We supply survey systems to building and quarry contractors, who fly several small aircraft at once under our mapping software. We need the aircraft: an autonomous quadcopter of the 5-inch propeller class, with guarded rotors and a tilting nose camera.

1. Volume: 150 a year, in pilot lots.
2. Size: at most 430 by 410 mm and 75 mm high with propellers fitted, for our transport case.
3. Mass ready to fly: at most 1.2 kg without payload.
4. Payload: 0.4 kg under the belly, on four M3 threads in a 30 by 30 mm square, held at 3 g.
5. Full lift: at least 1.5 times the weight with payload, for gusts.
6. Hover: 20 minutes without payload, at about 250 W. The battery is 14.4 V, to suit our chargers, and is changed by hand without tools.
7. Nose camera: from at least 45° up to straight down, with no blur from the rotors.
8. It must hold its place and see what is ahead without a satellite fix.
9. It carries our computer (70 by 36 mm, 5 V, 8 W) and our mesh radio (20 by 22 mm, 5 V, 2 W), with a USB-C service port and a status light that shows from the front.
10. The rotors are guarded on their outward sides. A drift into a wall at 1 m/s must not bring a blade into contact.
11. Use: dry weather, 0 to 35 °C.
12. A broken arm or motor is replaced on site with hand tools, without soldering.

The maker has a general workshop for metal and plastics, with machining, sheet work, moulding, printing and electronics assembly, and outside suppliers for castings, finishing and catalogue parts.

**Design reasoning**

**What the weight asks of four 5-inch rotors**

My mass budget is 930 g with battery. The pieces may well overrun it, so I size the lift for 10.5 N (1.07 kg), or 14.5 N with the payload.

Four 127 mm discs have 0.0507 m² in all. Hovering at 10.5 N takes 97 W in ideal air power. At an assumed 40% from battery to air that is about 240 W, plus 10 W for the computer and radio. With the payload it is about 400 W.

At the battery's 60 A limit there are 864 W. About 24 N needs 334 W in the air, or 834 W at 40%. That is 1.65 times the loaded weight.

Frame loads:
- One motor alone can briefly pull 9 N at the front (two blades) or 11 N at the rear (three blades).
- The payload at 3 g pulls 0.4 × 9.81 × 3 = 12 N, or 3 N for each insert.

**Fitting the rotors round a nose camera**

The front motors stand at x ±119 mm and the rear ones at ±104. At ±104 the front blades would sweep in to x 40, through the camera's side guards, which reach 46. At ±119 they stop at 55.

| Choice | Taken | Alternative, and why it loses |
|---|---|---|
| Guard | Slim ring, 18.5 high | A true duct needs a tip gap near 1 mm, and a light nylon ring gives more than that in a bump |
| Ring section | Hollow box, 4 wide, 0.9 walls | A solid strip of the same mass is 2 mm thick and about a sixth as stiff sideways |
| Cells | Two rows of two, end to end | Four abreast are 84.8 wide; the hull has 84 inside, and the arms' tenons need its sides |
| Camera axes | Tilt only, roll corrected in software | A roll motor would need the 8 mm behind the yoke, which the dampers and their plates fill |
| Airframe and battery case | Sintered nylon | Moulding needs a tool for each of 19 different pieces at 150 a year, and can't close the hollow rings |

**Rings, arms and the way into the hull**

Each ring is a row of cells about 12° long, with a mouth below each for the powder. Each ring is open over part of its inner side: the rear arms pass through their gaps, and the front gaps face the space ahead of the nose. Blade tips clear the ring by 4.4 mm, and an upright rib on each front arm by 3.4.

Each arm plugs into the hull with a tenon 21 by 10 mm and two M3 screws. At the rear, 11 N acts 92 mm from the tenon's middle and twists it with 1.0 N m. Screws 13.6 apart take that as a pair of 74 N forces, without counting the guard's own screw to the hull. The same 11 N, 68 mm outboard of them, also bends the tenon with 0.75 N m. Inserts and nylon have still to be worked out for both together.

The front motor leads lie in a groove under the strut, which weakens its tension side. A bonded aluminium cover, 6.8 by 1.21 mm, closes the groove and replaces that flange. If this strut carried all 9 N, the moment at its heel would be 9 × 57 = 510 N mm. The cover lies about 5 mm below the middle of the nylon over the groove, so it takes some 100 N, or 12 MPa. Its bond to the nylon must pass that on, to be tested.

**Rotor drive**

Direct-drive 2306 motors of 2,700 rpm/V give up to 3.5 mN m per ampere: 0.06 N m at 17 A held, and 0.163 at 48 A. Speed is limited to 30,000 rpm, and the propellers are rated for 36,000.

Two 684 bearings carry each 4 mm shaft journal. A wave spring preloads them with 5 N, and thrust goes from the end washer into the lower one. Stock propellers with a plain 5 mm bore are clamped on a grooved seat. The caps' threads are handed, so that spinning up tightens them.

**Keeping the camera still**

The head hangs between two drums on MR106 bearings. One drum holds a frameless motor, the other a ring encoder. The motor holds 4 mN m and peaks at 9. A 62 g head (estimate) that is 2 mm out of balance at 3 g needs 0.062 × 29.4 × 2 = 3.6 mN m. That leaves only a tenth of the held torque for bearing friction and the cable's twist, so both must be measured, and the head balanced more closely, before direct drive is settled.

The camera's cable leaves through a hollow hub on the tilt axis, where it only twists. Four silicone dampers carry the yoke. Nylon pins and two ledges 1.8 mm below the yoke catch it in a hard landing.

**Battery, heat and cables**

Four 21700 cells give 4 × 3.6 V × 5 Ah = 72 Wh. The pack slides in from the tail, under the boards, onto a plug that floats by 0.6 mm. Two finger latches hold it.

The speed controllers share one board with its own sink and blower. The computer has a finned sink and a second blower, whose intake also cools the radio. The compass sits in the left rear guard, away from the battery's current. Each motor's three leads end in a keyed connector beside the battery tunnel.

Two cameras in the cheeks look 37° to either side of the nose. A downward camera with ranger holds position.

**Pieces**

| Pieces | Material | Process |
|---|---|---|
| Hull, canopy, rear cap, cheeks, arms, all guards, gimbal bracket, drum caps, battery case and lid | PA12 | Laser-sintered |
| Roof panels, arm strips | Polycarbonate, 0.8 | Cut, bonded |
| Motor bells | Aluminium 7075-T6 | Turned, milled, anodised |
| Motor bases, propeller caps, camera hubs, tilt drums, lens bezel | Aluminium 6061-T6 | Turned, some also milled, anodised |
| Camera housing, yoke, computer and radio sinks | Aluminium 6061-T6 | Milled, anodised |
| Gimbal plate, wire covers | Aluminium 5052-H32 | Cut; covers bent; anodised |
| Motor shafts | Stainless 303 | Turned, ground |
| Cell tabs and bridge | Copper, 0.3 | Cut, tumbled |
| Light lens; camera gasket | Acrylic; silicone | Cut |
| Power, flight and light boards | FR4 | Etched, populated |

Sintered joints get 0.2 mm of play and visible seams 0.3. Motors' working parts, bearings, propellers, cells, cameras, blowers and connectors are bought.

**Building and mending**

Motors, gimbal and arms are built on the bench. The arms plug into the hull, then the boards go in from above. The gimbal hooks into its bay and takes two screws. Cheeks, canopy and rear cap close the body, and propellers and battery come last.

An arm with its motor is one spare part. Take off the canopy (eight screws and the light's plug), unplug the motor, peel its connector off the hull, and undo two arm screws. A rear arm has one more screw, at its guard, and the left one also the compass's plug. The propeller moves to the new arm, and at the front the guard too, with three screws.

**Check against the brief**

| Need | Verdict |
|---|---|
| Size | Met: 385 by 366, 65.5 high; the foam bumpers still to come must stay within 430 by 410 |
| Mass | Met by estimate: 930 g, and still met at 1.07 kg; to be weighed with bumpers and pack blower, both of which the model still lacks |
| Payload | Pattern met; 3 N per insert at 3 g, to be tested. The payload face is only 4 mm off the ground, so four sets of M3 spacers, not in the model yet, come in the box. For payload flights they screw into the inserts under the motors, to 10 mm more than the payload's height, and they come off for the transport case |
| Lift | 1.65 by estimate, at a full 14.4 V. The cells sag at 60 A, and 1.5 needs 730 W / 60 A = 12.2 V: to be checked on their discharge curve, then tested |
| Hover | **Missed:** 72 Wh / 250 W = 17 minutes to empty, and about 11 with payload. Four more cells add 272 g, hover for about 25 minutes (144 Wh / 350 W at that weight) and, at the same 60 A through plug and board, cut the lift ratio to 1.4. Will 17 minutes do, or may it weigh 1.34 kg or more and stand some 87 mm high, with eight cells in two layers and a stronger plug and board? |
| Battery | Met: 14.4 V, changed by hand. Your chargers need a lead to fit the pack's keyed socket, still to be designed |
| Camera | Range met: 58° up to 90° down; blur to be tested |
| Position and view ahead | Sensors fitted; to be tested |
| Computer, radio, port, light | Met for room and supply (2 A of 3 A at 5 V, the rest for three cameras); cooling of computer and radio to be tested |
| Rotor guards | Met: the rings cover the outward sides. Between the front rings, ahead of the nose, a post can still reach a blade. The cheek cameras must keep the aircraft off posts, to be tested. A hand can reach in there too, and from above or below any ring: a label on the canopy, which has still to be drawn, and the manual tell people to keep away until the rotors stand |
| Wall at 1 m/s | **Missed:** that is 0.53 J. I expect the rings to take 0.13 to 0.16 J, a drift of 0.5 m/s. Beyond that a blade may rub, and its controller trips. Before release, foam bumpers must go round the rings' outward sides, within the 22 mm that the size limit leaves on each side; they have to be worked out for 0.74 J, with payload, and tested |
| 0 to 35 °C | **Missed with payload:** I expect the cells to rise 30 to 45 K. The aircraft slows at 55 °C and lands at 65, so hot payload flights are cut short. The pack needs its own blower, to keep the rise under 20 K. The tunnel is full, so a place beside it and enough air through the case have still to be found, then tested; it costs some hover time. Without payload, to be tested. At 0 °C the cells give less charge and voltage, so a lowest pack temperature for take-off has to be worked out |
| Repair | Met: screws, plugs and peelable tape, no soldering |

design.py (build123d, millimetres) builds the pieces and their assembly, and ends with product, the parts list, where each made piece names the folder of its shop programs. Its other words: bodies: what moves as one, the first standing still; joins: how the copies of a body hold; joints: a tree, each at 0 in the pose drawn; cables: drawn only; order: each copy with the way it comes from, and how far; show: about six seconds of the product at work; yearly: how many are made in a year; spec: the ratings, loads, sizes and flows of such a product; drives: what moves each axis; tools: tool points with their payload; balances: it walks, flies, swims or balances. Part 1 of 4:

FILE: design.py
"""Guarded 5-inch mapping quadcopter with a tilting nose camera. Nose toward -y, the aircraft's left at +x."""
import math
from functools import cache

from build123d import *


# ---- Rotor layout
FRONT_X, FRONT_Y = 119, -111
REAR_X, REAR_Y = 104, 111
FOOT_H = 3
SEAT_D, SEAT_Z, SEAT_RIM = 33, 14, (28.4, 1.8)  # the rim round the motor's base, inside and high
MOTOR_HOLES = 16  # four M3 on 16 x 16
MOTOR_HEAD_Z, FRONT_HEAD_Z = 5.5, 9.5  # where the rear and the front motor screws bear
LEG_R, AIR_HOLE_D, AIR_HOLE_R = 10.5, 5.5, 9.8  # an M3 insert under each seat takes a leg for payload flights; holes let air through the motor
LEAD_R, LEAD_D = 9.6, 1.6  # the three 20 AWG motor leads leave the stator at this radius

# ---- Guard rings
RING_IN, RING_OUT, RING_LOW, RING_TOP = 68, 72, 21.5, 40
RING_TAPER, RING_MID = 0.3, (RING_IN + RING_OUT) / 2
RING_WALL, RING_CELL, RING_MOUTH = 0.9, 12, 6  # a ring is a box of cells, so many degrees long, each with a mouth below for its powder
SPOKE, SPOKE_W, SPOKE_LAP_Z = 313, 4, 28  # a spoke backs the longest span of each ring
PAD_ANGLE, PAD_RISE = 22, 1.5
KNEE_R, KNEE_LOW, KNEE_H, KNEE_W = 55, 4, 5, 6
FRONT_KNEE_H, FRONT_KNEE_W, HEEL_R, HEEL_ANGLE = 8, 8.8, 57, 52  # sintered nylon needs a deeper strut than a carbon-filled moulding
COVER_T, COVER_W, COVER_R, COVER_START, COVER_RISE, LEAD_GROOVE, GROOVE_DEPTH = 1.21, 6.8, 2, 7, 26, 5.2, 3.4  # the strut's aluminium cover and the groove behind it
FRONT_KNEE, FRONT_SPLIT, FRONT_TURN, FRONT_BOSS = 135, 98, 176, 254  # degrees round a left ring
BRACE_SPAN, BRACE_TOP = (100, 162), 33.4  # the brace lies low enough for the blade tips to pass over it
BRACE_RIB = (1, 2.6)  # upright at the brace's end: proud and wide
BRACE_SCOOP = [(0.9, 105), (0.9, 113), (0.9, 121), (0.9, 129), (5.5, 131), (6.4, 126), (5, 116)]  # in from the ring, and bearing
BOSS_D, LUG_R, LAP_Z = 7.4, RING_OUT + 3.5, 30
LAP_PILOT = (4.4, 1.1)  # the spigot that locates each lap and takes its shear
STAY_X, STAY_RECESS = (-21, -16), [(-47, 18.6), (-58, 23), (-58, 27.6), (-47, 28.2)]
BAND = [(-69.2, -3.5, 21.2, 38.2), (-64.6, -12, 20.4, 34.8), (-56, -19, 19.3, 32.6), (-45, -25.8, 18, 31.8), (-33, -33.3, 16.4, 31.2),
        (-18.5, -42, 14.4, 30.8)]  # x, y, underside, top; it drops early to pass under the blades
BEAM_ROOT, BEAM_WAIST, BEAM_BLENDS = (-79, 37.5, 62.5), ((-60, 40), (-52, 59)), ((160, 4), (104, 40))  # in plan; each side sweeps into the ring toward a bearing, with a radius
BEAM_TOP, BEAM_LOW, BEAM_R = ((-79, 42), (-58, 40), (-15, 39.6)), ((-79, 25.5), (-15, 27)), 3.4
REAR_START, REAR_END, REAR_KNEES = 259, 203, (42, 141)
OUTER_KNEE = [(12, FOOT_H + 0.3), (62, FOOT_H + 0.3), (RING_IN + 3, RING_LOW + 1), (RING_IN + 3, RING_LOW + 6), (RING_IN + 0.4, RING_LOW + 6), (56, KNEE_LOW + 5.5), (12, KNEE_LOW + 5.5)]
FLARE = [(0, -9), (0.6, -5), (2, -2.2), (4.4, -0.6), (7, 0), (7, 0.8)]  # how a leg widens into the ring
REAR_HUB_Z = 7.2
REAR_BRACE, RECESSES, RECESS_Z, RECESS_FLOOR = (REAR_KNEES[1] - 16, REAR_KNEES[1] + 30), ((-18, -12), (-3, 17)), (23.4, 31.6), RING_IN - 1.5  # the recesses run along the brace from its middle
TOOTH = [(RING_IN - 4, RING_LOW + 3), (RING_IN - 3, 16), (RING_IN + 0.5, 15), (RING_OUT - RING_TAPER, RING_LOW), (RING_OUT - RING_TAPER, RING_LOW + 3)]  # hangs under the end of a rear ring
COMPASS, COMPASS_LEAD_R, COMPASS_LEAD_Z, COMPASS_ENTRY_Y = (10, 7.6, 2), RING_IN - 0.1, 22.4, 73  # in the left rear brace, far from the pack's current and the gimbal's magnets
COMPASS_GROOVE = (161, 181)  # bearings
EAR, EAR_Y = (40, 74, 32), (69.6, 78.2)  # where a rear guard's tie is screwed to the hull; the ends of their lap
TIE = [(101, (33.2, 36.4), (23.5, 39.4), 1.4), (87, (33.6, 40.2), (23.5, 39.8), 2.6), (74, (33, 43.8), (23.5, 40.4), 3), (56, (35, 41.2), (26, 40.4), 2.6)]  # y, x, z and corner radius

# ---- Arms
ARM_ANGLE = 237  # from a left rear motor toward the hull
ARM_SIDE = [(0, REAR_HUB_Z), (36, REAR_HUB_Z), (88, 14), (140, 7.8), (140, 40.5), (16, 15), (16, SEAT_Z), (0, SEAT_Z)]
ARM_ROOM = [(20, 8.7), (36, 8.7), (88, 15.5), (135, 10), (135, 37), (20, 13.4)]
ARM_TIP_W, ARM_ROOT_W = 15.5, 19.5
ARM_TOE = [(2.2, 42), (2.2, 19), (-4.6, 13.8), (-4.6, 5), (-10, 5), (-10, 42)]  # (y, z): the arm's front face ends at the hull in a 0.9 land, not a feather edge
ARM_NOSE = [(15.4, 13), (15.4, 19.4), (17.8, 19.4), (20.8, 15.4), (20.8, 13)]  # the hump between the strip and the motor
ARM_WINDOWS = ([(44, 11), (75, 15), (75, 23.6), (44, 17.2)], [(85, 22.5), (119, 14), (119, 32.6), (85, 25.6)])
STRIP = [(5, -6.2), (80, -7.4), (103.5, 7.8), (5, 6.2)]
TENON_X, TENON_W, TENON_H, ARM_SCREW_X, ARM_SCREW_PITCH = 31.5, 21, 10, 36, 13.6
FRONT_SOCKET, REAR_SOCKET = (-61, 27), (19, 20)  # y and underside of the tenons
FIT = 0.2  # play between sintered pieces

# ---- Body
WALL, EDGE_R, SEAM = 1.5, 3.5, 0.3
BELT_Z, BOTTOM_Z, TAIL_Y, CHIN_Y = 42, 7.5, 92, -92
ROOF_R, ROOF_Y, ROOF_Z = 520, -18, 65.5
PANEL_T, GLUE, ROOF_WALL = 0.8, 0.1, 2.1
RIDGE = ((23.3, -96.4), (15, 50))  # the seam between centre and side panels
SIDE_SLOPE = 20
BROW_LOW, BROW_TOP = (-107.2, 51.7), (-103, 57.8)
# Facets of the left side, each through three corners
FORE_SIDES = [((50, -58, 0), (46.5, -92, 0), (50, -58, 42)), ((50, -58, 0), (43, -25, 0), (50, -58, 42))]
FORE_TOP = [
    ((0, -96, 59.8), (20, -96, 59.8), (0, *BROW_TOP)),  # strip over the brow
    ((23.4, -96, 59.8), (23.4, *BROW_TOP), (32, -96, 56.4)),
    ((0, *BROW_LOW), (20, *BROW_LOW), (0, *BROW_TOP)),  # brow
    ((23.4, *BROW_LOW), (23.4, *BROW_TOP), (33, -107, 42)),  # corner of the brow
    ((32.5, -96, 56.4), (41, -81, 55), (47.5, -88, 42)),  # cheek round the camera
    ((42.4, -54, 57.5), (40, -81, 55.5), (50, -58, 47)),  # top of the cheek
    ((42.4, -54, 57.5), (26, 19, 60.4), (48.5, -45, 44)),  # flank
]
FORE_LOW = [
    ((50, -58, 39), (46.5, -92, 39), (44, -58, 22)),
    ((44, -58, 22), (41, -92, 22), (32, -58, BOTTOM_Z)),
    ((0, CHIN_Y, 0), (20, CHIN_Y, 0), (0, CHIN_Y, 42)),
    ((0, CHIN_Y, 20), (20, CHIN_Y, 20), (0, -77, BOTTOM_Z)),
]
AFT_X = 43.5
AFT_SIDES = [((AFT_X, 0, 0), (AFT_X, 50, 0), (AFT_X, 0, 42)), ((AFT_X, 50, 0), (31.5, TAIL_Y, 0), (AFT_X, 50, 42)), ((0, TAIL_Y, 0), (20, TAIL_Y, 0), (0, TAIL_Y, 42))]
AFT_TOP = [
    ((19, 31, 62), (35, 40, 55.5), (41, -14, 47)),  # front of the shoulder
    ((36, 35, 55.5), (AFT_X, 35, 44.5), (AFT_X, -14, 44.5)),  # shoulder
    ((35.5, 43, 55), (41, 57, 44), (25, 88, 45)),  # rear corner
    ((0, 78, 56.6), (20, 78, 56.6), (0, TAIL_Y, 46)),  # tail
]
AFT_LOW = [((AFT_X, 0, 19), (AFT_X, 50, 19), (33, 0, BOTTOM_Z))]
CHEEK_PLAN = [(32.4, -120), (32.4, -96), (42.2, -54), (60, -62), (60, -120)]
CAP_PLAN = [(9.6, 60), (10.8, 48.5), (15.4, 46), (17, 50), (14.6, 55), (12, 84), (12, 100)]
VENT_RIM = [(17.5, 29), (27, 15), (40.6, -20), (39.6, 12), (35, 39), (30, 39)]
VENT = [(24.5, 31.5), (27.5, 16), (39.3, -14), (38, 12), (34, 36.5)]
VENT_RIBS = (0, 12, 24)
NOTCH, NOTCH_DEPTH = [(22.4, 70), (27.6, 68.5), (24.4, 78), (20.6, 78)], 1.2  # in each rear corner of the canopy
HOOD_X, HOOD_Y, HOOD_TOP, HOOD_WALL = (27.4, 33.4), (78, 85), 47.4, 1.1  # the hooded vent below it
CAP_SCREW, VENT_SCREW, SHOULDER_SCREW = (13.6, 51, 58.3), (21.8, 29, 57.4), (26, 58, 52)  # x, y and where the head bears
WELL_KEY = (2.4, 4.4, 0.7)  # the notch on the inner side of a shoulder screw's well: wide, far and deep
CAP_RIB, CAP_RIB_SIDE = [(10.2, 51), (14, 51), (14, 55), (11.9, 80), (9.8, 80), (9.8, 60)], [(50, 55.5), (56, 55.5), (74, 53), (81, 53), (81, 70), (50, 70)]  # behind each ear of the rear cap
SLOT_Y, SLOT_SIZE = 65, (19.5, 3.2)
PANEL_FRONT, PANEL_REAR, SIDE_PANEL_REAR = -95.8, ((15.2, 44), (10.2, 47.8), (9, 59.4)), 24
SIDE_PANEL = [(-14.4, -78.2), (-0.5, -38.4), (-9.6, 35)]  # outer corners, on the side roof
PANEL_BED = [(34, -96.1), (45, -55), (27, 18), (17.1, 25.2), (15.7, 44.3), (15.7, 46), (11, 50), (10, 60)]
SIDE_WINDOW = [(25, -88), (29.5, -88), (36.5, -56), (34.5, -48), (28, -48), (28, -37), (31.5, -37), (25.5, -10), (22, -10)]  # under a side panel
BELLY_SCREWS, CHEEK_SCREWS = ((33, -42), (33, -13)), ((34.4, -55), (34.4, -67))
LIGHT_W, LIGHT_H, LIGHT_T, LIGHT_RIM = 36, 3, 1.5, (0.7, 0.4)  # its sunk rim, wide and deep
EYE_AT, EYE_WAY, EYE_D, EYE_SUNK, EYE_DEPTH = (42, -86, 50), (0.58, -0.76, 0.29), 12, 2.6, 8
GUARD_SIDE = [(-92.3, 41.7), (-103, 41.7), (-112.4, 38.4), (-114.5, 28), (-109, 15.5), (-98, 15.5), (-92.3, 22)]
GUARD_FRONT = [(34.4, 41.7), (44.4, 41.7), (46.2, 39), (46.2, 28), (38.5, 15.5), (33, 15.5), (33, 18), (34.4, 19.5)]
GUARD_PLAN = [(30, -90), (46.9, -90), (42.4, -120), (30, -120)]
GUARD_POCKET = [(-94.3, 38.4), (-102, 38.4), (-109.4, 35.8), (-111, 28.5), (-101, 26.4), (-94.3, 26.4)]
GUARD_LUG_X, GUARD_SCREWS = 38.2, ((-97.5, 35.2), (-97.5, 29.4))
BAY_X, BAY_STEP_Y, BAY_REAR_Y, BAY_LOW_ROOF, BAY_R = 33.6, -88, -74, 40.5, 6

# ---- Screws in sintered nylon
PILOT, CLEAR, WELL = 1.75, 2.4, 4.8
TAPPING_L, PILOT_DEPTH, GRIP = 9.5, 10.1, 3  # from under the head; a grip of 3 leaves two diameters of full thread
M2_INSERT = (3, 4)  # its hole, across and deep

# ---- Motors, heights over the seat
BELL_D, BELL_LOW, BELL_SHOULDER, BELL_TOP, BELL_RIM_D = 29, 4, 13.8, 16.5, 25.6
BELL_BORE, BELL_ROOM, BELL_CEILING, BELL_DISH, DISH_R = 27.4, 25, 14.2, 15.6, (7.7, 12)
VENTS, VENT_D, VENT_R = 12, 3.5, 9.9
BASE_D, BASE_T, TUBE_D, TUBE_TOP = 27.4, 3.5, 11, 12.4
BEARING_BORE, BEARING_D, BEARING_W, BEARING_RACE = 4, 9, 4, 5.6  # 684
LOWER_BEARING_Z, UPPER_BEARING_Z = 1.4, 8.4
STATOR_D, STATOR_Z, STATOR_H, COIL_END, STATOR_SEAT, MAGNET_BORE, MAGNET_Z = 23, 6, 6, 1.6, 13, 23.5, (5, 12.5)  # size 2306
COLLAR_D, SHAFT_D, THREAD_Z, SHAFT_TOP = 7, 5, 23.6, 30.2
PRESS, SLIP = 0.025, 0.03  # on a diameter
PRELOAD_H = 0.8  # fitted height of the wave spring that preloads both bearings with 5 N, and takes up 0.3 either way; free 1.5, solid 0.45
KNURLS, KNURL_DEPTH = 6, 0.3  # V-grooves right across the propeller's seat, into which its hub beds
CAP_RING, CAP_RING_SEAT = (6, 1.5), (8.9, 1.2)  # O-ring under the cap: squeezed by a fifth, it brakes the cap when the hub has crept
BEARING_SHOULDER, LEAD_SLOT, SHAFT_RELIEF, SHAFT_END_THREAD = 7.8, (7.4, 3.6), (3.9, 1.6), 4.6
PROP_Z, HUB_D, HUB_H = 17.7, 14, 6.5  # the plain M5 hub of a stock 5 inch propeller
CAP_D, CAP_H, CAP_TOP_D, FLUTES, CAP_HOLES = 19.5, 7.5, 15, 12, 4
FLUTE_D, FLUTE_R, CAP_HOLE_D, CAP_HOLE_R, CAP_HOLE_DEPTH, CAP_BORE = 3.175, 10.4, 1.6, 5.5, 3, (6.4, 1.4)
PROP_R, BLADE_Z = 63.5, 3.7
BLADE = [(4, 12, 0, 4, 0.1), (9.5, 10.5, 4, 3, 0.1), (15, 14.5, 13, 2.4, 0.3), (21, 22, 17, 1.8, 0.7), (28, 25, 16.5, 1.5, 1.2), (36, 23, 14.5, 1.25, 1.7),
         (45, 18.5, 12.5, 1.05, 2.2), (54, 13, 11, 0.85, 2.7), (59, 9.6, 10.5, 0.7, 3), (PROP_R, 6, 10, 0.55, 3.2)]  # radius, chord, angle, thickness, rise; the root flares into the hub
BLADE_EDGE = 0.3

# ---- Gimbal, across from the middle and along from the tilt axis
TILT_Y, TILT_Z, TILT_RANGE, TILT_POSE = -108, 27, (-58, 90), -7  # degrees down from level
HEAD_W, HEAD_H, HEAD_R, HEAD_FACE, HEAD_SPLIT, HEAD_TAPER, HEAD_BEVEL = 32, 36, 7, 17, 5.2, 3, 30
HEAD_BACK, HEAD_FLOOR, HEAD_CEILING, HEAD_BREAK, HEAD_THREAD = -11.5, -10, 13.5, 0.6, 4.4
FRONT_PLAY, FLANGE_LEAD_IN = 0.2, 0.4  # the front half slides in between the hubs' flanges
GASKET_T, GASKET_SEAT, GASKET_RIM = 0.5, 0.4, 0.7  # the halves meet on the rim and squeeze the gasket by a fifth
HEAD_ROOM, HEAD_SCREWS, HEAD_SCREW_Z, SENSOR_SCREW_Y = (27, 31, 10), (12.1, 14.1), -7.3, 8
BEZEL_D, BEZEL_SEAT, BEZEL_RISE, WINDOW_D = 26, 22, 1.2, 20
FLANGE_D, FLANGE_X, NECK_D, NECK_X = 30, 18.5, 21, 20.6
SPIGOT_D, MAGNET_SEAT, HUB_BORE = 7, 8, 4.8  # the bore passes the camera cable's plug, 4 x 1.5, lengthwise
TILT_BORE, TILT_BEARING_D, TILT_BEARING_W, TILT_RACES = 6, 10, 3, (7.1, 8.6)  # bearing MR106
DRUM_D, DRUM_X, DRUM_END, DRUM_ROOM, DRUM_BEARING_X = 24.5, 21.2, 30.6, 20, 25.2
DRUM_CAP_D, DRUM_CAP_X, DRUM_CAP_SEAT = 18, 32.6, 14
DRUM_STEP, DRUM_SEAM = 1.6, (0.5, 0.3)  # the narrower ring at its mouth, and the seam at that ring's foot, wide and deep
DRUM_FLAT, DRUM_SCREW_X, DRUM_SCREW_Z, DRUM_THREAD, DRUM_LEAD_D = 11.5, 27.4, 2.3, 4.6, 2
YOKE_PLAN = [(19.5, 22), (24.4, 17), (24.4, DRUM_FLAT), (30.4, DRUM_FLAT), (30.4, 23.5), (24.6, 23.5), (22, 26)]
YOKE_H, YOKE_BACK, YOKE_EAR, YOKE_SCREW_X = 9, 26, 23.5, 8
PLATE_T, PLATE_SIZE, DAMPER_X, DAMPER_Z, DAMPER_HOLE = 1.52, (41, 24.4), 16, 8.2, 4
DAMPER_BORE, DAMPER_COLLAR, COLLAR_R, COLLAR_TIP_R = 2.4, 1.2, 2.6, 1.9  # hollow, with tips that enter the holes, so that its collars fold
DROP_PIN_D, DROP_PIN_HEAD, DROP_PLAY, LEDGE_GAP = 1.6, (6, 1), 1, 1.8  # a pin through each damper, and two ledges under the yoke, stop the gimbal in a hard landing
BRACKET_T, BRACKET_X, BRACKET_SCREW = 1.5, 20.5, (25, 11.5)  # the dampers' bracket lies on the bay's rear wall; x and z of its screws, which a driver reaches under the drums
TONGUE_X, TONGUE_LIFT, BAY_WINDOW = (12, 20), 1.6, ((-9, 9), (17, 35))  # its tongues are lifted into the bay's roof; the window lets in air, and a finger to the battery's plug

# ---- Battery and electronics
PACK_W, PACK_Z, PACK_Y, PACK_WALL = 46.4, (9.3, 33.3), (-58, 111), 1
PACK_LEAD_IN, NOSE_PLAY = 1.5, 0.2  # on the pack's nose and the tunnel's mouth; over the nose when it is home
CELL_D, CELL_L, CELL_Y, STRAP_T, TAB_REACH, BARRIER_T = 21.2, 70.3, -42, 0.3, 13, 0.8
CELL_X, CELL_Z = (CELL_D + BARRIER_T) / 2 + GLUE, sum(PACK_Z) / 2
CELL_PITCH, CELL_BUTTON, CELL_RING_BORE = CELL_L + 2 * STRAP_T, (9.5, 0.3), 11
CELL_PAD, PAD_SQUEEZE, SADDLE = (14, 1.7), 0.5, (9, 6)  # the rear pads press the cells forward; a saddle is so wide and long, and leaves the corners free for air
MANAGER_Y, SLOT_RIB = CELL_Y - STRAP_T - CELL_PAD[1], (1.2, 3)  # the manager's rear face; its ribs, thick and high
AIR_SLOT, AIR_X, AIR_INLETS = 2.4, (2.8, 19.6), ((-41, -35.6), (-28, -9))  # air enters the pack by the front cells, and leaves at its tail, in the rear rotors' inflow
TUNNEL_X, DECK_Z = 23.5, (34, 35.3)
LATCH_X, LATCH_Z, LATCH_BARB, LATCH_ROOT, LATCH_STOP = (25.5, 27.3), (PACK_Z[0], 19.3), 1.3, 3, 1  # low, so that a finger passes under the rear rings
CATCH_Y, CATCH_HOOK, PACK_GAP, PACK_PAD = 82, 0.2, 1.4, (10, 12, 2)  # two foam pads in the gap keep the barbs in their catches
TUNNEL_Y = PACK_Y[0] - PACK_GAP
PLUG_Z, PACK_SOCKET, SHROUD, PLUG_BODY, PLUG_FLOAT = 20, (14, 7), (16, 9), (20, 9), 0.6  # the plug floats in its cradle on two loops of lead, and follows the pack
POLE_D, POLE_X, DATA_D, DATA_Z, CRADLE_T, CRADLE_BARB = 3.5, 3.6, 1, 1.8, 1.6, 0.6  # its two poles and two data pins; the cradle's front wall and catch
PLUG_Y = (TUNNEL_Y - 7.4, TUNNEL_Y - WALL - GLUE)
PAYLOAD_HOLES, PAYLOAD_Z, PAYLOAD_THREAD = 30, 4, 3  # closed inserts: a screw that is too long stops on brass, short of the cells
STACK_Y, STACK_HOLES, POWER_Z, SPACER_H, STANDOFF_THREAD, GROMMET_T, BOARD_T = -42, 30.5, 40, 8, 4.5, 1.5, 1.6
STANDOFF_STUD = 6
FLIGHT_Z = POWER_Z + BOARD_T + SPACER_H + GROMMET_T
POWER_SIZE, FLIGHT_SIZE, LIGHT_BOARD = (56, 52), (42, 42), (38, 9, 0.8)
MOTOR_PAD_X, BRIDGE_PITCH, BATTERY_PADS, LINK_SOCKETS = 26.15, 8.2, ((-3.6, -21), (3.6, -21)), ((4.9, 22.8), (-6.4, 22.8))  # on the power board, which lies with its transistors down
MOTOR_PADS = [(k - 2.5) * BRIDGE_PITCH for k in range(6)]
POWER_SINK, POWER_SINK_FINS = (18, 34, 8), 8
POWER_BLOWER, POWER_BLOWER_Y, POWER_EYE = (20, 6), -76, (12, -79)  # it draws through the roof of the gimbal's bay
CONNECTOR, CONNECTOR_PITCH, CONNECTOR_X, CONNECTOR_Y, CONNECTOR_Z = (5.2, 11, 16), 3.5, 33.4, (-27.5, -3.7), 21  # the front and the rear motor's, upright beside the tunnel
FLIGHT_SOCKETS = {"tilt motor": (7.4, -1, 3), "light": (0.9, -1, 2), "encoder": (-6.5, -1, 5), "computer": (5.8, 1, 4)}  # x, front or rear edge, pins
FLIGHT_SIDE_SOCKETS = {"receiver": (-1, 4, 6), "downward": (-1, -6, 4), "blower": (1, 7.2, 2), "power blower": (1, 0.6, 2), "pack": (1, -6.6, 4)}  # side, y, pins
FLIGHT_LINK, LIGHT_SOCKET = (-4.9, 16.2), (0, 1.2)
COMPUTER_Y, COMPUTER_Z, COMPUTER_SIZE, COMPUTER_HOLES = 22, 39.3, (36, 70), (30, 64)
SINK_Z, SINK_T, FIN_H, FIN_T, FIN_PITCH, FINS, FIN_Y = 44.3, 2, 7, 1, 3.4, 7, (1, 33)
SINK_WAIST, CHIP_H, PAD_T = (13, 23), 4.2, 1  # the pad is squeezed from 1 to 0.8
BLOWER, BLOWER_Y, BLOWER_HOLES = (25, 7), -13, 20
RADIO_SINK, RADIO_SLOTS, RADIO_SLOT_DEPTH, RADIO_SCREW_Z = (26, 5.5), 4, 4.3, 3  # it lies on the blower, which draws its air through the crossed slots
RADIO_SIZE = (20, 22, 1.2)
RECEIVER_Y, RECEIVER_Z = 73, 44

CUT, COMMON, SIDES = Mode.SUBTRACT, Mode.INTERSECT, (1, -1)


# ================================================================ Features
def polar(r, angle, z=0):
    return Vector(r * math.cos(math.radians(angle)), r * math.sin(math.radians(angle)), z)


def upright(angle):
    """The upright plane through z at that bearing; its sketches are (radius, height)."""
    return Plane(origin=(0, 0, 0), x_dir=polar(1, angle), z_dir=polar(1, angle - 90))


def both(half):
    """A symmetric outline from its +x half."""
    return [*half, *((-x, y) for x, y in reversed(half))]


def corners(x, y):
    return [(x, y), (-x, y), (-x, -y), (x, -y)]


def oblong(u, v):
    return [(u[0], v[0]), (u[1], v[0]), (u[1], v[1]), (u[0], v[1])]


def about(middle, size):
    return middle - size / 2, middle + size / 2


def outline(points, r=0, grow=0):
    with BuildSketch() as sketch:
        turning = sum(a[0] * b[1] - b[0] * a[1] for a, b in zip(points, [*points[1:], points[0]]))
        Polygon(*(points if turning > 0 else points[::-1]), align=None)
        if grow:
            offset(amount=grow, kind=Kind.INTERSECTION)
        if r:
            fillet(sketch.vertices(), r)
    return sketch.sketch


def prism(shape, start, end, plane=Plane.XY, r=0, mode=Mode.ADD):
    """Extrudes an outline along the plane's normal."""
    sketch = outline(shape, r) if isinstance(shape, list) else shape
    return extrude(plane.offset(start) * sketch, amount=end - start, dir=plane.z_dir, mode=mode)


def along_x(shape, x0, x1, r=0, mode=Mode.ADD):
    """Extrudes a (y, z) outline."""
    return prism(shape, min(x0, x1), max(x0, x1), Plane.YZ, r, mode)


def along_y(shape, y0, y1, r=0, mode=Mode.ADD):
    """Extrudes an (x, z) outline."""
    return prism(shape, -y1, -y0, Plane.XZ, r, mode)


def block(x, y, z, r=0, mode=Mode.ADD):
    x = sorted(x)
    return prism(oblong(x, y), *z, r=r, mode=mode)


def rod(d, start, end, mode=Mode.ADD):
    way = Vector(end) - Vector(start)
    add(Solid.make_cylinder(d / 2, way.length, Plane(origin=start, z_dir=way)), mode=mode)


def post(d, at, z0, z1, mode=Mode.ADD):
    x, y = tuple(at)[:2]
    rod(d, (x, y, z0), (x, y, z1), mode)


def turned(profile, start=0, arc=360, r=0, mode=Mode.ADD):
    """Revolves (radius, height) corners about z."""
    return revolve(upright(start) * outline(profile, r), Axis.Z, arc, mode=mode)


def duct(d, points, bend, mode=CUT):
    with BuildLine() as path:
        FilletPolyline(*points, radius=bend)
    start = Plane(origin=points[0], z_dir=Vector(points[1]) - Vector(points[0]))
    sweep(Face(Wire.make_circle(d / 2, start)), path.wire(), mode=mode)


def main_solid(part):
    """Drops the crumbs that a seam cuts off."""
    add(max(part.solids(), key=lambda solid: solid.volume), mode=Mode.REPLACE)


def mirrored(piece):
    with BuildPart() as part:
        add(piece)
        mirror(about=Plane.YZ, mode=Mode.REPLACE)
    return part.part


# ================================================================ The body's skin
def roof_drop(y):
    return ROOF_R - math.sqrt(ROOF_R**2 - (y - ROOF_Y) ** 2)


RIDGE_ENDS = [Vector(x, y, ROOF_Z - roof_drop(y)) for x, y in RIDGE]
RIDGE_PLANE = Plane(origin=RIDGE_ENDS[0], z_dir=(RIDGE_ENDS[1] - RIDGE_ENDS[0]).cross(Vector(math.tan(math.radians(SIDE_SLOPE / 2)), 0, 1)))


def across_ridge(way):
    return Vector(way) - RIDGE_PLANE.z_dir * 2 * Vector(way).dot(RIDGE_PLANE.z_dir)


# The side roofs are the centre roof's arc, folded down about the ridge
CENTRE_ROOF = Plane(origin=(0, ROOF_Y, ROOF_Z))
SIDE_ROOF = Plane(origin=RIDGE_ENDS[0] + across_ridge(CENTRE_ROOF.origin - RIDGE_ENDS[0]), x_dir=across_ridge((-1, 0, 0)), z_dir=across_ridge((0, 0, 1)))


def ridge_x(y):
    n, p = RIDGE_PLANE.z_dir, RIDGE_ENDS[0]
    return p.X - (n.Y * (y - p.Y) + n.Z * (ROOF_Z - roof_drop(y) - p.Z)) / n.X


@cache
def under_arc(depth):
    """All that lies deeper than depth under a roof's arc, crown at the origin."""
    r, half = ROOF_R - depth, 150
    end = math.sqrt(r**2 - half**2) - ROOF_R
    with BuildPart() as part:
        with BuildSketch(Plane.YZ):
            with BuildLine():
                ThreePointArc((-half, end), (0, -depth), (half, end))
                Polyline((half, end), (half, -130), (-half, -130), (-half, end))
            make_face()
        extrude(amount=half, both=True)
    return part.part


@cache
def roof(depth):
    with BuildPart() as part:
        block((-70, 70), (-130, 110), (0, 80))
        add(CENTRE_ROOF * under_arc(depth), mode=COMMON)
        add(SIDE_ROOF * under_arc(depth), mode=COMMON)
        add((SIDE_ROOF * under_arc(depth)).mirror(Plane.YZ), mode=COMMON)
    return part.part


@cache
def core(fore, upper):
    """One faceted lobe of the body, smaller by the radius of its edges."""
    facets = (FORE_SIDES + (FORE_TOP if upper else FORE_LOW)) if fore else (AFT_SIDES + (AFT_TOP if upper else AFT_LOW))
    heart = Vector(0, -50 if fore else 30, 35)
    with BuildPart() as part:
        block((-60, 60), (-125, 30) if fore else (-45, 100), (BELT_Z - 6, 75) if upper else (BOTTOM_Z + EDGE_R, BELT_Z + 6))
        if upper:
            add(roof(EDGE_R), mode=COMMON)
        for facet in facets:
            for side in (1, -1) if facet[0][0] else (1,):
                a, b, c = (Vector(side * x, y, z) for x, y, z in facet)
                normal = (b - a).cross(c - a).normalized()
                normal *= math.copysign(1, normal.dot(a - heart))
                split(bisect_by=Plane(origin=a - normal * EDGE_R, z_dir=normal), keep=Keep.BOTTOM)
    return part.part


@cache
def lobe(fore, upper, depth):
    with BuildPart() as part:
        add(core(fore, upper))
        offset(amount=EDGE_R - depth, kind=Kind.ARC)
    return part.part


@cache
def skin(upper, depth=0):
    """The body above or below the belt line, and a little past it, less depth all round."""
    with BuildPart() as part:
        add(lobe(True, upper, depth))
        add(lobe(False, upper, depth))
    return part.part


@cache
def bay(grow=0):
    """The gimbal's bay under the brow."""
    with BuildPart() as part:
        along_y(outline(both([(BAY_X, -5), (BAY_X, 39.5), (31.3, 42.5), (23, BROW_LOW[1])]), BAY_R + grow, grow), -130, BAY_STEP_Y + grow)
        along_y(outline(both([(BAY_X, -5), (BAY_X, 35), (26, BAY_LOW_ROOF)]), grow=grow), BAY_STEP_Y - 1, BAY_REAR_Y + grow)
    return part.part


@cache
def shell(upper):
    with BuildPart() as room:
        add(skin(upper, WALL))
        if upper:
            add(roof(ROOF_WALL), mode=COMMON)
        add(bay(WALL), mode=CUT)
    with BuildPart() as part:
        add(skin(upper))
        add(room.part, mode=CUT)
        add(bay(), mode=CUT)
        split(bisect_by=Plane.XY.offset(BELT_Z), keep=Keep.TOP if upper else Keep.BOTTOM)
        main_solid(part)
    return part.part


def layer(shape, outer, inner):
    """What lies inside a plan outline between two depths under the upper skin."""
    with BuildPart() as part:
        prism(shape, BELT_Z, 70)
        add(skin(True, outer), mode=COMMON)
        add(skin(True, inner), mode=CUT)
    return part.part


def flipped(points, side):
    return [(side * x, y) for x, y in points]


# ================================================================ Hull
def with_mirror(half):
    return [*half.solids(), *half.mirror(Plane.YZ).solids()]


def tie(on_hull):
    """The blended strut between the hull and the left rear ring: the hull's ear, or the guard's part that laps under it."""
    gap = 0 if on_hull else SEAM
    with BuildPart() as part:
        loft([Plane.XZ.offset(-y) * outline(oblong(x, z), r) for y, x, z, r in TIE])
        along_x([(40, 0), (EAR_Y[0] + gap, 0), (EAR_Y[0] + gap, EAR[2]), (EAR_Y[1] + gap, EAR[2]), (EAR_Y[1] + gap, 50), (40, 50)], 20, 50, mode=COMMON if on_hull else CUT)
        add(skin(False).translate((-0.7 if on_hull else FIT, 0, 0)), mode=CUT)
        post(2 * RING_IN + 1, (REAR_X, REAR_Y), 0, 50, CUT)
        main_solid(part)
    return part.part


CRADLE_Z = about(PLUG_Z, PLUG_BODY[1] + 2 * PLUG_FLOAT)


def plug_cradle():
    """The wall that takes the push on the battery's plug, and the catch in it that keeps the plug down; the tunnel's wall takes the pull."""
    y, (low, top) = PLUG_Y[0] - GLUE, CRADLE_Z
    with BuildPart() as part:
        for side in SIDES:
            block((side * 3.6, side * 10.5), (y - CRADLE_T, y), (low - 0.5, top - 1))
            block((side * 9.3, side * 10.5), (BAY_REAR_Y + 1.2, y), (low - 0.5, top - 1))
        along_x([(y - 1, low - 0.5), (y, low - 0.5), (y, top), (y + GLUE + CRADLE_BARB, top), (y - 0.2, top + 1.8), (y - 1, top + 1.8)], -3, 3)
    return part.part


def hull_fittings():
    """The battery tunnel, arm sockets and screw wells, trimmed to the hull."""
    with BuildPart() as side:
        for y, low in (FRONT_SOCKET, REAR_SOCKET):
            block((TENON_X, 55), about(y, TENON_W + 3), (low - 2.7, BELT_Z if y < 0 else low + TENON_H + 1.6))
            for dy in about(y, ARM_SCREW_PITCH):
                post(8.6, (ARM_SCREW_X, dy), BOTTOM_Z, low)
        block((TUNNEL_X, 55), about(REAR_SOCKET[0] + TENON_W / 2 + 1.5, 1.6), (BOTTOM_Z, REAR_SOCKET[1] + TENON_H + 1.6))  # bulkhead from the rear socket to the tunnel
        x, y = LATCH_X[1], CATCH_Y  # the catch of the battery's latch, undercut like its barb
        prism([(TUNNEL_X, y), (x, y), (x + 2 * LATCH_BARB, y + 2 * CATCH_HOOK), (40, y + 2 * CATCH_HOOK), (40, TAIL_Y), (TUNNEL_X, TAIL_Y)], BOTTOM_Z, LATCH_Z[1] + 2)
        for x, y in BELLY_SCREWS:
            post(WELL + 2.2, (x, y), BOTTOM_Z, BELT_Z)
            block((x, 50), about(y, 1.2), (20, BELT_Z))
        x = CONNECTOR_X + CONNECTOR[0] / 2
        block((x, x + 1), (BELLY_SCREWS[0][1], REAR_SOCKET[0] - TENON_W / 2 - 1), (CONNECTOR_Z + 1, CONNECTOR_Z + 10))  # carries the motors' connectors
        prism([(40, 66), (40, TAIL_Y), (22, TAIL_Y), (22, TAIL_Y - 3), (34.5, 66)], BELT_Z - 1, BELT_Z)  # shelf under the canopy's cut corner
        x, y, _ = SHOULDER_SCREW  # a bulkhead carries the canopy's rear post
        along_y([(TUNNEL_X, 25), (x + 4, 31), (50, 31), (50, BELT_Z), (TUNNEL_X, BELT_Z)], *about(y, 1.6))
    with BuildPart() as part:
        block(about(0, 2 * (TUNNEL_X + 1.2)), (TUNNEL_Y - WALL, TAIL_Y), (BOTTOM_Z, DECK_Z[1]))
        for y0, y1 in ((-54, -26), (-22, 2), (6, 29), (33.5, 55.5), (60.5, 80)):
            along_x(oblong((y0, y1), (12, 31)), -30, 30, 4, CUT)
        for y0, y1 in ((-52, -32), (-22, -14), (-6, 24), (33, 50)):
            block((-20, 20), (y0, y1), (30, 40), 3, CUT)
        block((-6, 6), (TUNNEL_Y - 2, -50), (30, 40), mode=CUT)
        for x in ((-21, -12), (12, 21)):
            block(x, (63, 86), (30, 40), 3, CUT)
        block((-10.5, 10.5), (BAY_REAR_Y + 1.2, TUNNEL_Y), (BOTTOM_Z, CRADLE_Z[0]))  # box of the downward sensor
        add(plug_cradle())
        add(with_mirror(side.part))
        add(skin(False, 0.7), mode=COMMON)
        floor, nose = BOTTOM_Z + WALL, PACK_Z[1] + NOSE_PLAY
        along_x([(TUNNEL_Y, floor), (100, floor), (100, DECK_Z[0]), (TUNNEL_Y + 14, DECK_Z[0]), (TUNNEL_Y + 8, nose), (TUNNEL_Y, nose)], -TUNNEL_X, TUNNEL_X, mode=CUT)
    return part.part


STACK_POSTS = [(x, STACK_Y + y) for x, y in corners(STACK_HOLES / 2, STACK_HOLES / 2)]
COMPUTER_SCREWS = corners(COMPUTER_HOLES[0] / 2, COMPUTER_HOLES[1] / 2)
COMPUTER_POSTS = [(x, COMPUTER_Y + y) for x, y in COMPUTER_SCREWS]
PAYLOAD_POSTS = corners(PAYLOAD_HOLES / 2, PAYLOAD_HOLES / 2)  # payload face, four M3 on 30 x 30
SERVICE_Z = DECK_Z[1] + 3.2
SERVICE_BORE, SERVICE_L, SERVICE_WALL, SERVICE_WAY = (9.2, 3.5), 7, 1.2, 7.2  # the USB-C socket is bonded in a sleeve, against two shoulders that its lead's plug passes between

def make_hull():
    with BuildPart() as bosses:
        rail, skid = about(PAYLOAD_HOLES / 2, 3), PAYLOAD_HOLES / 2
        along_x([(TUNNEL_Y, BOTTOM_Z + 1), (TAIL_Y - 4, BOTTOM_Z + 1), (TAIL_Y - 4, BOTTOM_Z + WALL), (TAIL_Y - 10, PACK_Z[0]), (TUNNEL_Y, PACK_Z[0])], *rail)  # ramped rail under the battery
        along_x(both([(skid + 22, BOTTOM_Z + 0.5), (skid, PAYLOAD_Z + 0.5)]), *about(skid, 1.6))  # spreads a belly landing along the rail
        for x, y, z in (VENT_SCREW, SHOULDER_SCREW):
            post(5, (x, y), DECK_Z[0], z - 2)
        x, y, _ = SHOULDER_SCREW
        along_x([(y - 7, DECK_Z[0]), (y + 7, DECK_Z[0]), (y + 2, 46), (y - 2, 46)], TUNNEL_X, x - 0.6)  # gusset of the rear post
        top = TILT_Z - YOKE_H / 2 - LEDGE_GAP
        block((25, BAY_X + 0.8), (-90, -82), (top - 1.8, top))  # ledge under the gimbal's yoke
        along_x(oblong((-101, CHIN_Y + 1.2), (26, 38.6)), BAY_X, GUARD_LUG_X)  # lug of the gimbal guard
        add(tie(True))
        x, z = BRACKET_SCREW
        rod(6, (x, BAY_REAR_Y, z), (x, BAY_REAR_Y + M2_INSERT[1] + 1.4, z))
    with BuildPart() as sockets:
        for y, low in (FRONT_SOCKET, REAR_SOCKET):
            block((TENON_X - 1, 55), about(y, TENON_W + 2 * FIT), (low, low + TENON_H + FIT))
            for dy in about(y, ARM_SCREW_PITCH):
                post(3.5, (ARM_SCREW_X, dy), 0, low + 1)
                post(6.4, (ARM_SCREW_X, dy), 0, low - 2)
    with BuildPart() as holes:
        for at in BELLY_SCREWS:
            post(CLEAR, at, 0, BELT_Z)
            post(WELL, at, 0, BELT_Z - 2)
        for at in CHEEK_SCREWS:
            post(M2_INSERT[0], at, BELT_Z - M2_INSERT[1], BELT_Z)
        for x, y, z in (VENT_SCREW, SHOULDER_SCREW):
            post(PILOT, (x, y), z - PILOT_DEPTH, z)
        for y, z in GUARD_SCREWS:
            rod(M2_INSERT[0], (GUARD_LUG_X - M2_INSERT[1] + 0.4, y, z), (40, y, z))
        post(PILOT, EAR, EAR[2], EAR[2] - GRIP + PILOT_DEPTH)
        for z in about(TILT_Z, 2 * DAMPER_Z):  # the drop pins' caps pass the wall, lowered or lifted
            along_y(Pos(DAMPER_X, z - TONGUE_LIFT / 2) * Rot(0, 0, 90) * slot(DROP_PIN_HEAD[0] + 1.4 + TONGUE_LIFT, DROP_PIN_HEAD[0] + 1.4), BAY_REAR_Y - 1, BAY_REAR_Y + 2)
        block((TONGUE_X[0] - FIT, TONGUE_X[1] + FIT), (BAY_REAR_Y - BRACKET_T - FIT, BAY_REAR_Y), (BAY_LOW_ROOF - 1, BELT_Z + 1))
        x, z = BRACKET_SCREW
        rod(M2_INSERT[0], (x, BAY_REAR_Y - 1, z), (x, BAY_REAR_Y + M2_INSERT[1] + 0.4, z))
        # ways for the latch, the gimbal's and the compass's cables with their plugs, and the cooling air
        along_x(oblong(about(COMPASS_ENTRY_Y, 3.4), about(COMPASS_LEAD_Z, 5.6)), 32, 42, 1)
        block((TUNNEL_X - 1, LATCH_X[1] + FIT), (CATCH_Y - 6, 100), (LATCH_Z[0] - 0.3, LATCH_Z[1] + 0.4))
        along_y(oblong((21, 27), (TILT_Z, TILT_Z + 8)), BAY_REAR_Y - 1, BAY_REAR_Y + 2, 2)
        for k in range(4):
            along_y(oblong(about(12 + 4.2 * k, 2.8), (DECK_Z[1] + 0.8, BELT_Z - 1.4)), TAIL_Y - 3, TAIL_Y + 1, 1)
    with BuildPart() as part:
        add(shell(False))
        block(about(0, 2 * TUNNEL_X), (TAIL_Y - 10, 100), (BOTTOM_Z + WALL, DECK_Z[0]), mode=CUT)
        add(hull_fittings())
        with BuildPart():
            along_y(oblong((-10, 10), (DECK_Z[0], RECEIVER_Z)), *about(RECEIVER_Y, 18))
            along_y(oblong((-8.8, 8.8), (DECK_Z[1], RECEIVER_Z - 1.2)), *about(RECEIVER_Y, 20), mode=CUT)
            block(about(0, SERVICE_BORE[0] + 2 * SERVICE_WALL), (TAIL_Y - SERVICE_L - SERVICE_WALL, TAIL_Y - 1), (DECK_Z[0], SERVICE_Z + SERVICE_BORE[1] / 2 + SERVICE_WALL))
            for at in STACK_POSTS:
                post(7.4, at, DECK_Z[0], POWER_Z)
            for at in COMPUTER_POSTS:
                post(5.6, at, DECK_Z[0], COMPUTER_Z)
            for at in PAYLOAD_POSTS:
                post(8, at, PAYLOAD_Z, BOTTOM_Z + 1)
            add(with_mirror(bosses.part))
        with BuildPart(mode=CUT):
            block(about(0, SHROUD[0] + 2 * PLUG_FLOAT), (TUNNEL_Y - 2, PACK_Y[0] + 7.5), (CRADLE_Z[0], POWER_Z))
            along_y(oblong(*BAY_WINDOW), BAY_REAR_Y - 1, BAY_REAR_Y + WALL + 0.1, 3)
            for side in SIDES:  # louvres under the pack's inlets
                for y in AIR_INLETS:
                    block(about(side * AIR_X[0], AIR_SLOT), y, (0, BOTTOM_Z + WALL), 1)
            block((-9.1, 9.1), (-70.6, -61.4), (0, CRADLE_Z[0] - 0.9))
            along_x(oblong(about(-67, 6), (10.2, 13.6)), -11.5, -8, 1)  # passes the downward sensor's plug
            for k in (-1, 0, 1):  # air inlet of the power board's blower
                block(about(4.2 * k, 3.3), about(POWER_EYE[1] - 0.5, 10), (BAY_LOW_ROOF - 1, BELT_Z + 1), 1)
            mouth = [(TUNNEL_X + more, DECK_Z[0] + 0.8 * more, TAIL_Y - PACK_LEAD_IN + more) for more in (0, PACK_LEAD_IN + 0.5)]
            loft([Plane.XZ.offset(-y) * outline(oblong((-x, x), (BOTTOM_Z + WALL, z))) for x, z, y in mouth])
            along_y(oblong(about(0, SERVICE_BORE[0]), about(SERVICE_Z, SERVICE_BORE[1])), TAIL_Y - SERVICE_L, TAIL_Y + 1, 1.6)
            block(about(0, SERVICE_WAY), (TAIL_Y - SERVICE_L - SERVICE_WALL, TAIL_Y - SERVICE_L), about(SERVICE_Z, SERVICE_BORE[1]))
            for at in STACK_POSTS:
                post(4, at, POWER_Z - 5, POWER_Z)
            for at in COMPUTER_POSTS:
                post(M2_INSERT[0], at, COMPUTER_Z - M2_INSERT[1], COMPUTER_Z)
            for at in PAYLOAD_POSTS:
                post(4, at, PAYLOAD_Z, PAYLOAD_Z + 4.2)
        add(with_mirror(sockets.part), mode=CUT)
        add(with_mirror(holes.part), mode=CUT)
        main_solid(part)
    return part.part


# ================================================================ Canopy and what it carries
BROW = Plane(origin=(0, (BROW_LOW[0] + BROW_TOP[0]) / 2, (BROW_LOW[1] + BROW_TOP[1]) / 2), x_dir=(1, 0, 0), z_dir=(0, BROW_LOW[1] - BROW_TOP[1], BROW_TOP[0] - BROW_LOW[0]))
EYE = Plane(origin=Vector(EYE_AT) - Vector(EYE_WAY).normalized() * EYE_SUNK, z_dir=EYE_WAY)


def slot(length, width):
    with BuildSketch() as sketch:
        SlotOverall(length, width)
    return sketch.sketch


def under_skin(d, at, low):
    """A boss that hangs from the upper skin."""
    with BuildPart() as part:
        post(d, at, low, 70)
        add(skin(True, 1.1), mode=COMMON)
    return part.part


def cap_rib(room=0):
    with BuildPart() as part:
        prism(outline(CAP_RIB, grow=room), 50, 70)
        along_x([(y, z - min(room, FIT)) for y, z in CAP_RIB_SIDE], 0, 20, mode=COMMON)
    return part.part


def vent_parts():
    """The left shoulder vent: its liner, its sunk rim and its louvres."""
    with BuildPart() as liner:
        add(layer(outline(VENT_RIM, 2, 1.3), 1.1, 3.2))
        split(bisect_by=Plane.XY.offset(BELT_Z + 0.5), keep=Keep.TOP)
    with BuildPart() as rim:
        prism(VENT_RIM, BELT_Z + 3, 70, r=1.4)
        add(lobe(False, True, 1), mode=CUT)
        add(lobe(True, True, 0), mode=CUT)
    with BuildPart() as louvres:
        for y in VENT_RIBS:
            along_x([(y, 43), (y + 1.2, 43), (y + 4.2, 62), (y + 3, 62)], 20, 43)
        prism(outline(VENT, 1, 1.2), BELT_Z, 70, mode=COMMON)
        add(lobe(False, True, 2.2), mode=COMMON)
        add(lobe(False, True, 0).translate((-2, 0, -7)), mode=CUT)
    return liner.part, rim.part, louvres.part


def corner_parts():
    """The left rear corner: the notch with its liner, and the hood with its air way."""
    with BuildPart() as notch:
        prism(NOTCH, BELT_Z + 3, 70, r=1.4)
        add(skin(True, NOTCH_DEPTH), mode=CUT)
    section = outline(oblong(HOOD_X, (BELT_Z - 3, HOOD_TOP)), 2.4)
    with BuildPart() as hood:
        along_y(section, *HOOD_Y)
        fillet(hood.faces().sort_by(Axis.Y)[-1].edges(), 1.5)
        split(bisect_by=Plane.XY.offset(BELT_Z), keep=Keep.TOP)
    with BuildPart() as way:
        along_y(oblong((HOOD_X[0] + HOOD_WALL, HOOD_X[1] - HOOD_WALL), (BELT_Z + HOOD_WALL, HOOD_TOP - HOOD_WALL)), HOOD_Y[0] - 4, HOOD_Y[1] - 1.5, 1.3)
    return [layer(outline(NOTCH, 2, 1.4), 1.1, NOTCH_DEPTH + 1.4), hood.part], [notch.part, way.part]


def make_canopy():
    liner, rim, louvres = vent_parts()
    corner, corner_cuts = corner_parts()
    cap_x, cap_y, cap_z = CAP_SCREW
    with BuildPart() as bed:  # where the roof panels are bonded in
        prism(both(PANEL_BED), 52, 70)
        add(roof(PANEL_T + GLUE), mode=CUT)
    with BuildPart() as cap_room:
        prism(outline(both(CAP_PLAN), grow=SEAM), BELT_Z + 2, 70)
        add(skin(True, WALL + GLUE), mode=CUT)
    with BuildPart() as bosses:
        for at in BELLY_SCREWS:
            post(5, at, BELT_Z, 70)
        for x, y, z in (VENT_SCREW, SHOULDER_SCREW):
            post(WELL + 2, (x, y), z - 2, 70)
        post(WELL + 4.6, CAP_SCREW, cap_z - GRIP - 1.5, 70)
        post(5, CAP_SCREW, cap_z - TAPPING_L - 0.2, 70)
        add(skin(True, 1.2), mode=COMMON)
    with BuildPart() as key:
        prism(Pos(SHOULDER_SCREW[:2]) * Pos(-WELL_KEY[1] / 2, 0) * slot(WELL_KEY[1], WELL_KEY[0]), 50, 70)
        add(skin(True, WELL_KEY[2]), mode=CUT)
    with BuildPart() as holes:
        add(key.part)
        for at in BELLY_SCREWS:
            post(PILOT, at, BELT_Z, BELT_Z - 2 + PILOT_DEPTH)
        for x, y, z in (VENT_SCREW, SHOULDER_SCREW):
            post(5.4, (x, y), BELT_Z, z - 2)
            post(CLEAR, (x, y), z - 3, 70)
            post(WELL, (x, y), z, 70)
        post(WELL + 2.4, CAP_SCREW, cap_z - GRIP, 70)
        add(cap_rib(SEAM))
        post(PILOT, CAP_SCREW, cap_z - PILOT_DEPTH, cap_z)
        prism(outline(CHEEK_PLAN, grow=SEAM / 2), BELT_Z - 1, 70)
    with BuildPart() as part:  # the left half, then its mirror
        add(shell(True))
        split(bisect_by=Plane.YZ, keep=Keep.TOP)
        add(layer(outline([(-1, CAP_PLAN[0][1]), *CAP_PLAN, (-1, CAP_PLAN[-1][1])], grow=2), 1.1, 2.8))
        add(liner)
        add(rim, mode=CUT)
        prism(VENT, BELT_Z + 1, 70, r=1, mode=CUT)
        add(louvres)
        add(corner)
        add(corner_cuts, mode=CUT)
        add(bosses.part)
        add(bed.part, mode=CUT)
        add(cap_room.part, mode=CUT)
        add(holes.part, mode=CUT)
        with BuildPart(mode=CUT):
            block((-11, 11), (SLOT_Y - 3, 84), (47, 70), 0.5)
            for y0, y1, w in ((-90, -48, 34), (-42, 0, 30), (6, 42, 21)):  # windows under the centre panel
                block(about(0, w), (y0, y1), (55, 70), 4)
            prism(SIDE_WINDOW, 54, 70, r=1.4)
            for wide, deep in ((GLUE, LIGHT_T + GLUE), LIGHT_RIM):
                prism(slot(LIGHT_W + 2 * wide, LIGHT_H + 2 * wide), -deep, 2, BROW)
        split(bisect_by=Plane.YZ, keep=Keep.TOP)
        main_solid(part)
        mirror(about=Plane.YZ)
    return part.part


def make_rear_cap():
    x, y, z = CAP_SCREW
    with BuildPart() as groove:
        prism(Pos(0, SLOT_Y) * slot(*SLOT_SIZE), 50, 70)
        add(roof(1.2), mode=CUT)
    with BuildPart() as ribs:
        add(with_mirror(cap_rib()))
        add(skin(True, 1.1), mode=COMMON)
    with BuildPart() as part:
        prism(both(CAP_PLAN), BELT_Z + 2 + SEAM, 70)
        for side in SIDES:
            post(WELL + 2, (side * x, y), 50, 70)
        add(skin(True), mode=COMMON)
        add(skin(True, WALL), mode=CUT)
        add(layer(oblong((-10.6, 10.6), (SLOT_Y - 2.5, SLOT_Y + 2.5)), 1.1, 2.2))
        add(ribs.part)
        for side in SIDES:
            add(under_skin(WELL + 2, (side * x, y), z - GRIP))
            post(CLEAR, (side * x, y), z - 3, 70, CUT)
            post(WELL, (side * x, y), z, 70, CUT)
        add(groove.part, mode=CUT)
    return part.part


@cache
def make_left_cheek():
    with BuildPart() as inside:
        block((30, 60), (-120, -50), (BELT_Z, BELT_Z + 1.2))
        rod(EYE_D + 7, EYE.origin - EYE.z_dir * 3.4, EYE.origin + EYE.z_dir * 8)
        add(skin(True, 0.7), mode=COMMON)
        add(bay(), mode=CUT)
    with BuildPart() as part:
        add(shell(True))
        add(inside.part)
        prism(outline(CHEEK_PLAN, grow=-SEAM / 2), BELT_Z, 70, mode=COMMON)
        block((TENON_X, 42), (CHEEK_SCREWS[1][1] - 3.5, CHEEK_SCREWS[0][1] + 3), (BELT_Z, BELT_Z + 2), 2)  # flange
        for at in CHEEK_SCREWS:
            post(CLEAR, at, BELT_Z, BELT_Z + 3, CUT)
        r = EYE_D / 2 + GLUE
        add(EYE * revolve(Plane.XZ * outline([(0, -10), (4.1, -10), (4.1, -2), (r, -2), (r, 0.4), (r + 1.5, 2.2), (r + 1.7, 9), (0, 9)]), Axis.Z, mode=Mode.PRIVATE), mode=CUT)
        main_solid(part)
    return part.part


@cache
def make_left_gimbal_guard():
    with BuildPart() as part:
        along_x(GUARD_SIDE, 30, 50)
        along_y(GUARD_FRONT, -120, -90, mode=COMMON)
        prism(GUARD_PLAN, 0, BELT_Z, mode=COMMON)
        fillet([edge for edge in part.edges() if edge.center().Z > 20 or edge.center().X > 36 or edge.center().Z < 16], 1)
        along_x(GUARD_POCKET, GUARD_LUG_X + 2, 50, 1.2, CUT)
        along_x(oblong((-101 - FIT, -90), (26 - FIT, 38.6 + FIT)), 30, GUARD_LUG_X, mode=CUT)
        for y, z in GUARD_SCREWS:
            rod(CLEAR, (30, y, z), (50, y, z), CUT)
    return part.part


def ridge_points(y0, y1):
    return [(ridge_x(y), y - ROOF_Y) for y in (y0, (y0 + y1) / 2, y1)]


def centre_panel_outline(unroll=lambda y: y):
    ridge = [(x - SEAM / 2, unroll(y)) for x, y in ridge_points(PANEL_FRONT, PANEL_REAR[0][1])]
    rear = [(x, unroll(y - ROOF_Y)) for x, y in PANEL_REAR[1:]]
    with BuildSketch() as sketch:
        with BuildLine():
            ThreePointArc(*ridge)
            Polyline(ridge[2], *both(rear), (-ridge[2][0], ridge[2][1]))
            ThreePointArc(*flipped(ridge, -1))
            Line(ridge[0], (-ridge[0][0], ridge[0][1]))
        make_face()
    return sketch.sketch


def side_panel_outline(unroll=lambda y: y):
    ridge = [(SEAM - x, unroll(y)) for x, y in ridge_points(PANEL_FRONT, SIDE_PANEL_REAR)]
    with BuildSketch() as sketch:
        with BuildLine():
            ThreePointArc(*ridge)
            Polyline(ridge[0], *((x, unroll(y)) for x, y in SIDE_PANEL), ridge[2])
        make_face()
    return sketch.sketch


def panel(shape):
    with BuildPart() as part:
        prism(shape, -12, 1)
        add(under_arc(0), mode=COMMON)
        add(under_arc(PANEL_T), mode=CUT)
    return part.part


def make_centre_panel():
    return panel(centre_panel_outline())


@cache
def make_left_side_panel():
    return panel(side_panel_outline())


def make_light_lens():
    with BuildPart() as part:
        prism(slot(LIGHT_W, LIGHT_H), 0, LIGHT_T)
    return part.part


# ================================================================ Arms and guards, each about its motor's axis
def ring(start, end):
    turned([(RING_IN, RING_LOW), (RING_OUT - RING_TAPER, RING_LOW), (RING_OUT, RING_TOP), (RING_IN, RING_TOP)], start, (end - start) % 360, 0.7)


def hollow_ring(start, end):
    span, rib = (end - start) % 360, math.degrees(RING_WALL / RING_IN)
    count, inside, outside, low, top = round(span / RING_CELL), RING_IN + RING_WALL, RING_OUT - RING_WALL, RING_LOW + RING_WALL, RING_TOP - RING_WALL
    with BuildPart() as cell:
        turned([(inside, low), (outside - RING_TAPER, low), (outside, top), (inside, top)], start + rib / 2, span / count - rib)
        turned(oblong((inside, outside - RING_TAPER), (RING_LOW - 1, low)), start + (span / count - RING_MOUTH) / 2, RING_MOUTH)
    with PolarLocations(0, count, 0, span):
        add(cell.part, mode=CUT)


def ease_end(angle):
    """Rounds the two corners of a ring that starts at this bearing."""
    face = Plane(origin=(0, 0, 0), x_dir=polar(1, angle + 90), z_dir=polar(1, angle))
    with BuildSketch() as sketch:
        add(outline(oblong((-1, 4), (RING_LOW - 1, RING_TOP + 1))))
        add(outline(oblong((0.1, 20), (RING_LOW - 0.3, RING_TOP + 0.3)), 3.4), mode=CUT)
    prism(sketch.sketch, RING_IN - 1, RING_OUT + 1, face, mode=CUT)


@cache
def bumper_pad():
    with BuildPart() as part:
        turned([(RING_MID, RING_LOW + 0.9), (RING_OUT - RING_TAPER + PAD_RISE, RING_LOW + 0.9), (RING_OUT + PAD_RISE, RING_TOP - 3), (RING_MID, RING_TOP - 3)], -30, 60, 0.8)
        along_x(oblong(about(0, 2 * polar(RING_OUT, PAD_ANGLE).Y), (RING_LOW + 0.6, RING_TOP - 2.7)), 50, 80, 2.5, COMMON)
    return part.part


def strut(profile, width, plane, r=1.2):
    with BuildPart() as part:
        prism(profile, -width / 2, width / 2, plane, r)
        fillet([edge for face in part.faces().filter_by(plane) for edge in face.edges()], 0.8)
    return part.part


def brace(span):
    """The chord inside a ring that spreads a strut's load."""
    middle, half = sum(span) / 2, (span[1] - span[0]) / 2
    with BuildPart() as part:
        prism([(polar(RING_IN, half).X, RING_LOW - 1), (75, RING_LOW - 1), (75, BRACE_TOP), (polar(RING_IN, half).X, BRACE_TOP)], -45, 45, upright(middle), 1)
        post(2 * RING_IN + 2, (0, 0), 0, 50, COMMON)
    return part.part


def knee_profile():
    return [(12, KNEE_LOW), (KNEE_R + 2, KNEE_LOW), (RING_IN + 1.5, RING_LOW + 6), (RING_IN - 4.5, RING_LOW + 6), (KNEE_R - 2, KNEE_LOW + KNEE_H), (12, KNEE_LOW + KNEE_H)]


def flare(angle, width, low, top, thickness):
    """The web that blends a leg, running from low to top as (radius, height), into what it carries."""
    start, end = (polar(r, angle, z) for r, z in (low, top))
    across = polar(1, angle + 90)
    leg = Plane(origin=end, x_dir=across, z_dir=across.cross(end - start))
    curve = [(width / 2 - 0.4 + x, y) for x, y in FLARE]
    with BuildSketch() as sketch:
        with BuildLine():
            for side in SIDES:
                Spline(*flipped(curve[:-1], side))
            Polyline(curve[-2], curve[-1], *flipped(curve[:-3:-1], -1))
            Line(curve[0], *flipped(curve[:1], -1))
        make_face()
    prism(sketch.sketch, -thickness / 2, thickness / 2, leg)


def motor_screws(bearing):
    return [polar(MOTOR_HOLES / math.sqrt(2), bearing + 45 + 90 * k) for k in range(4)]
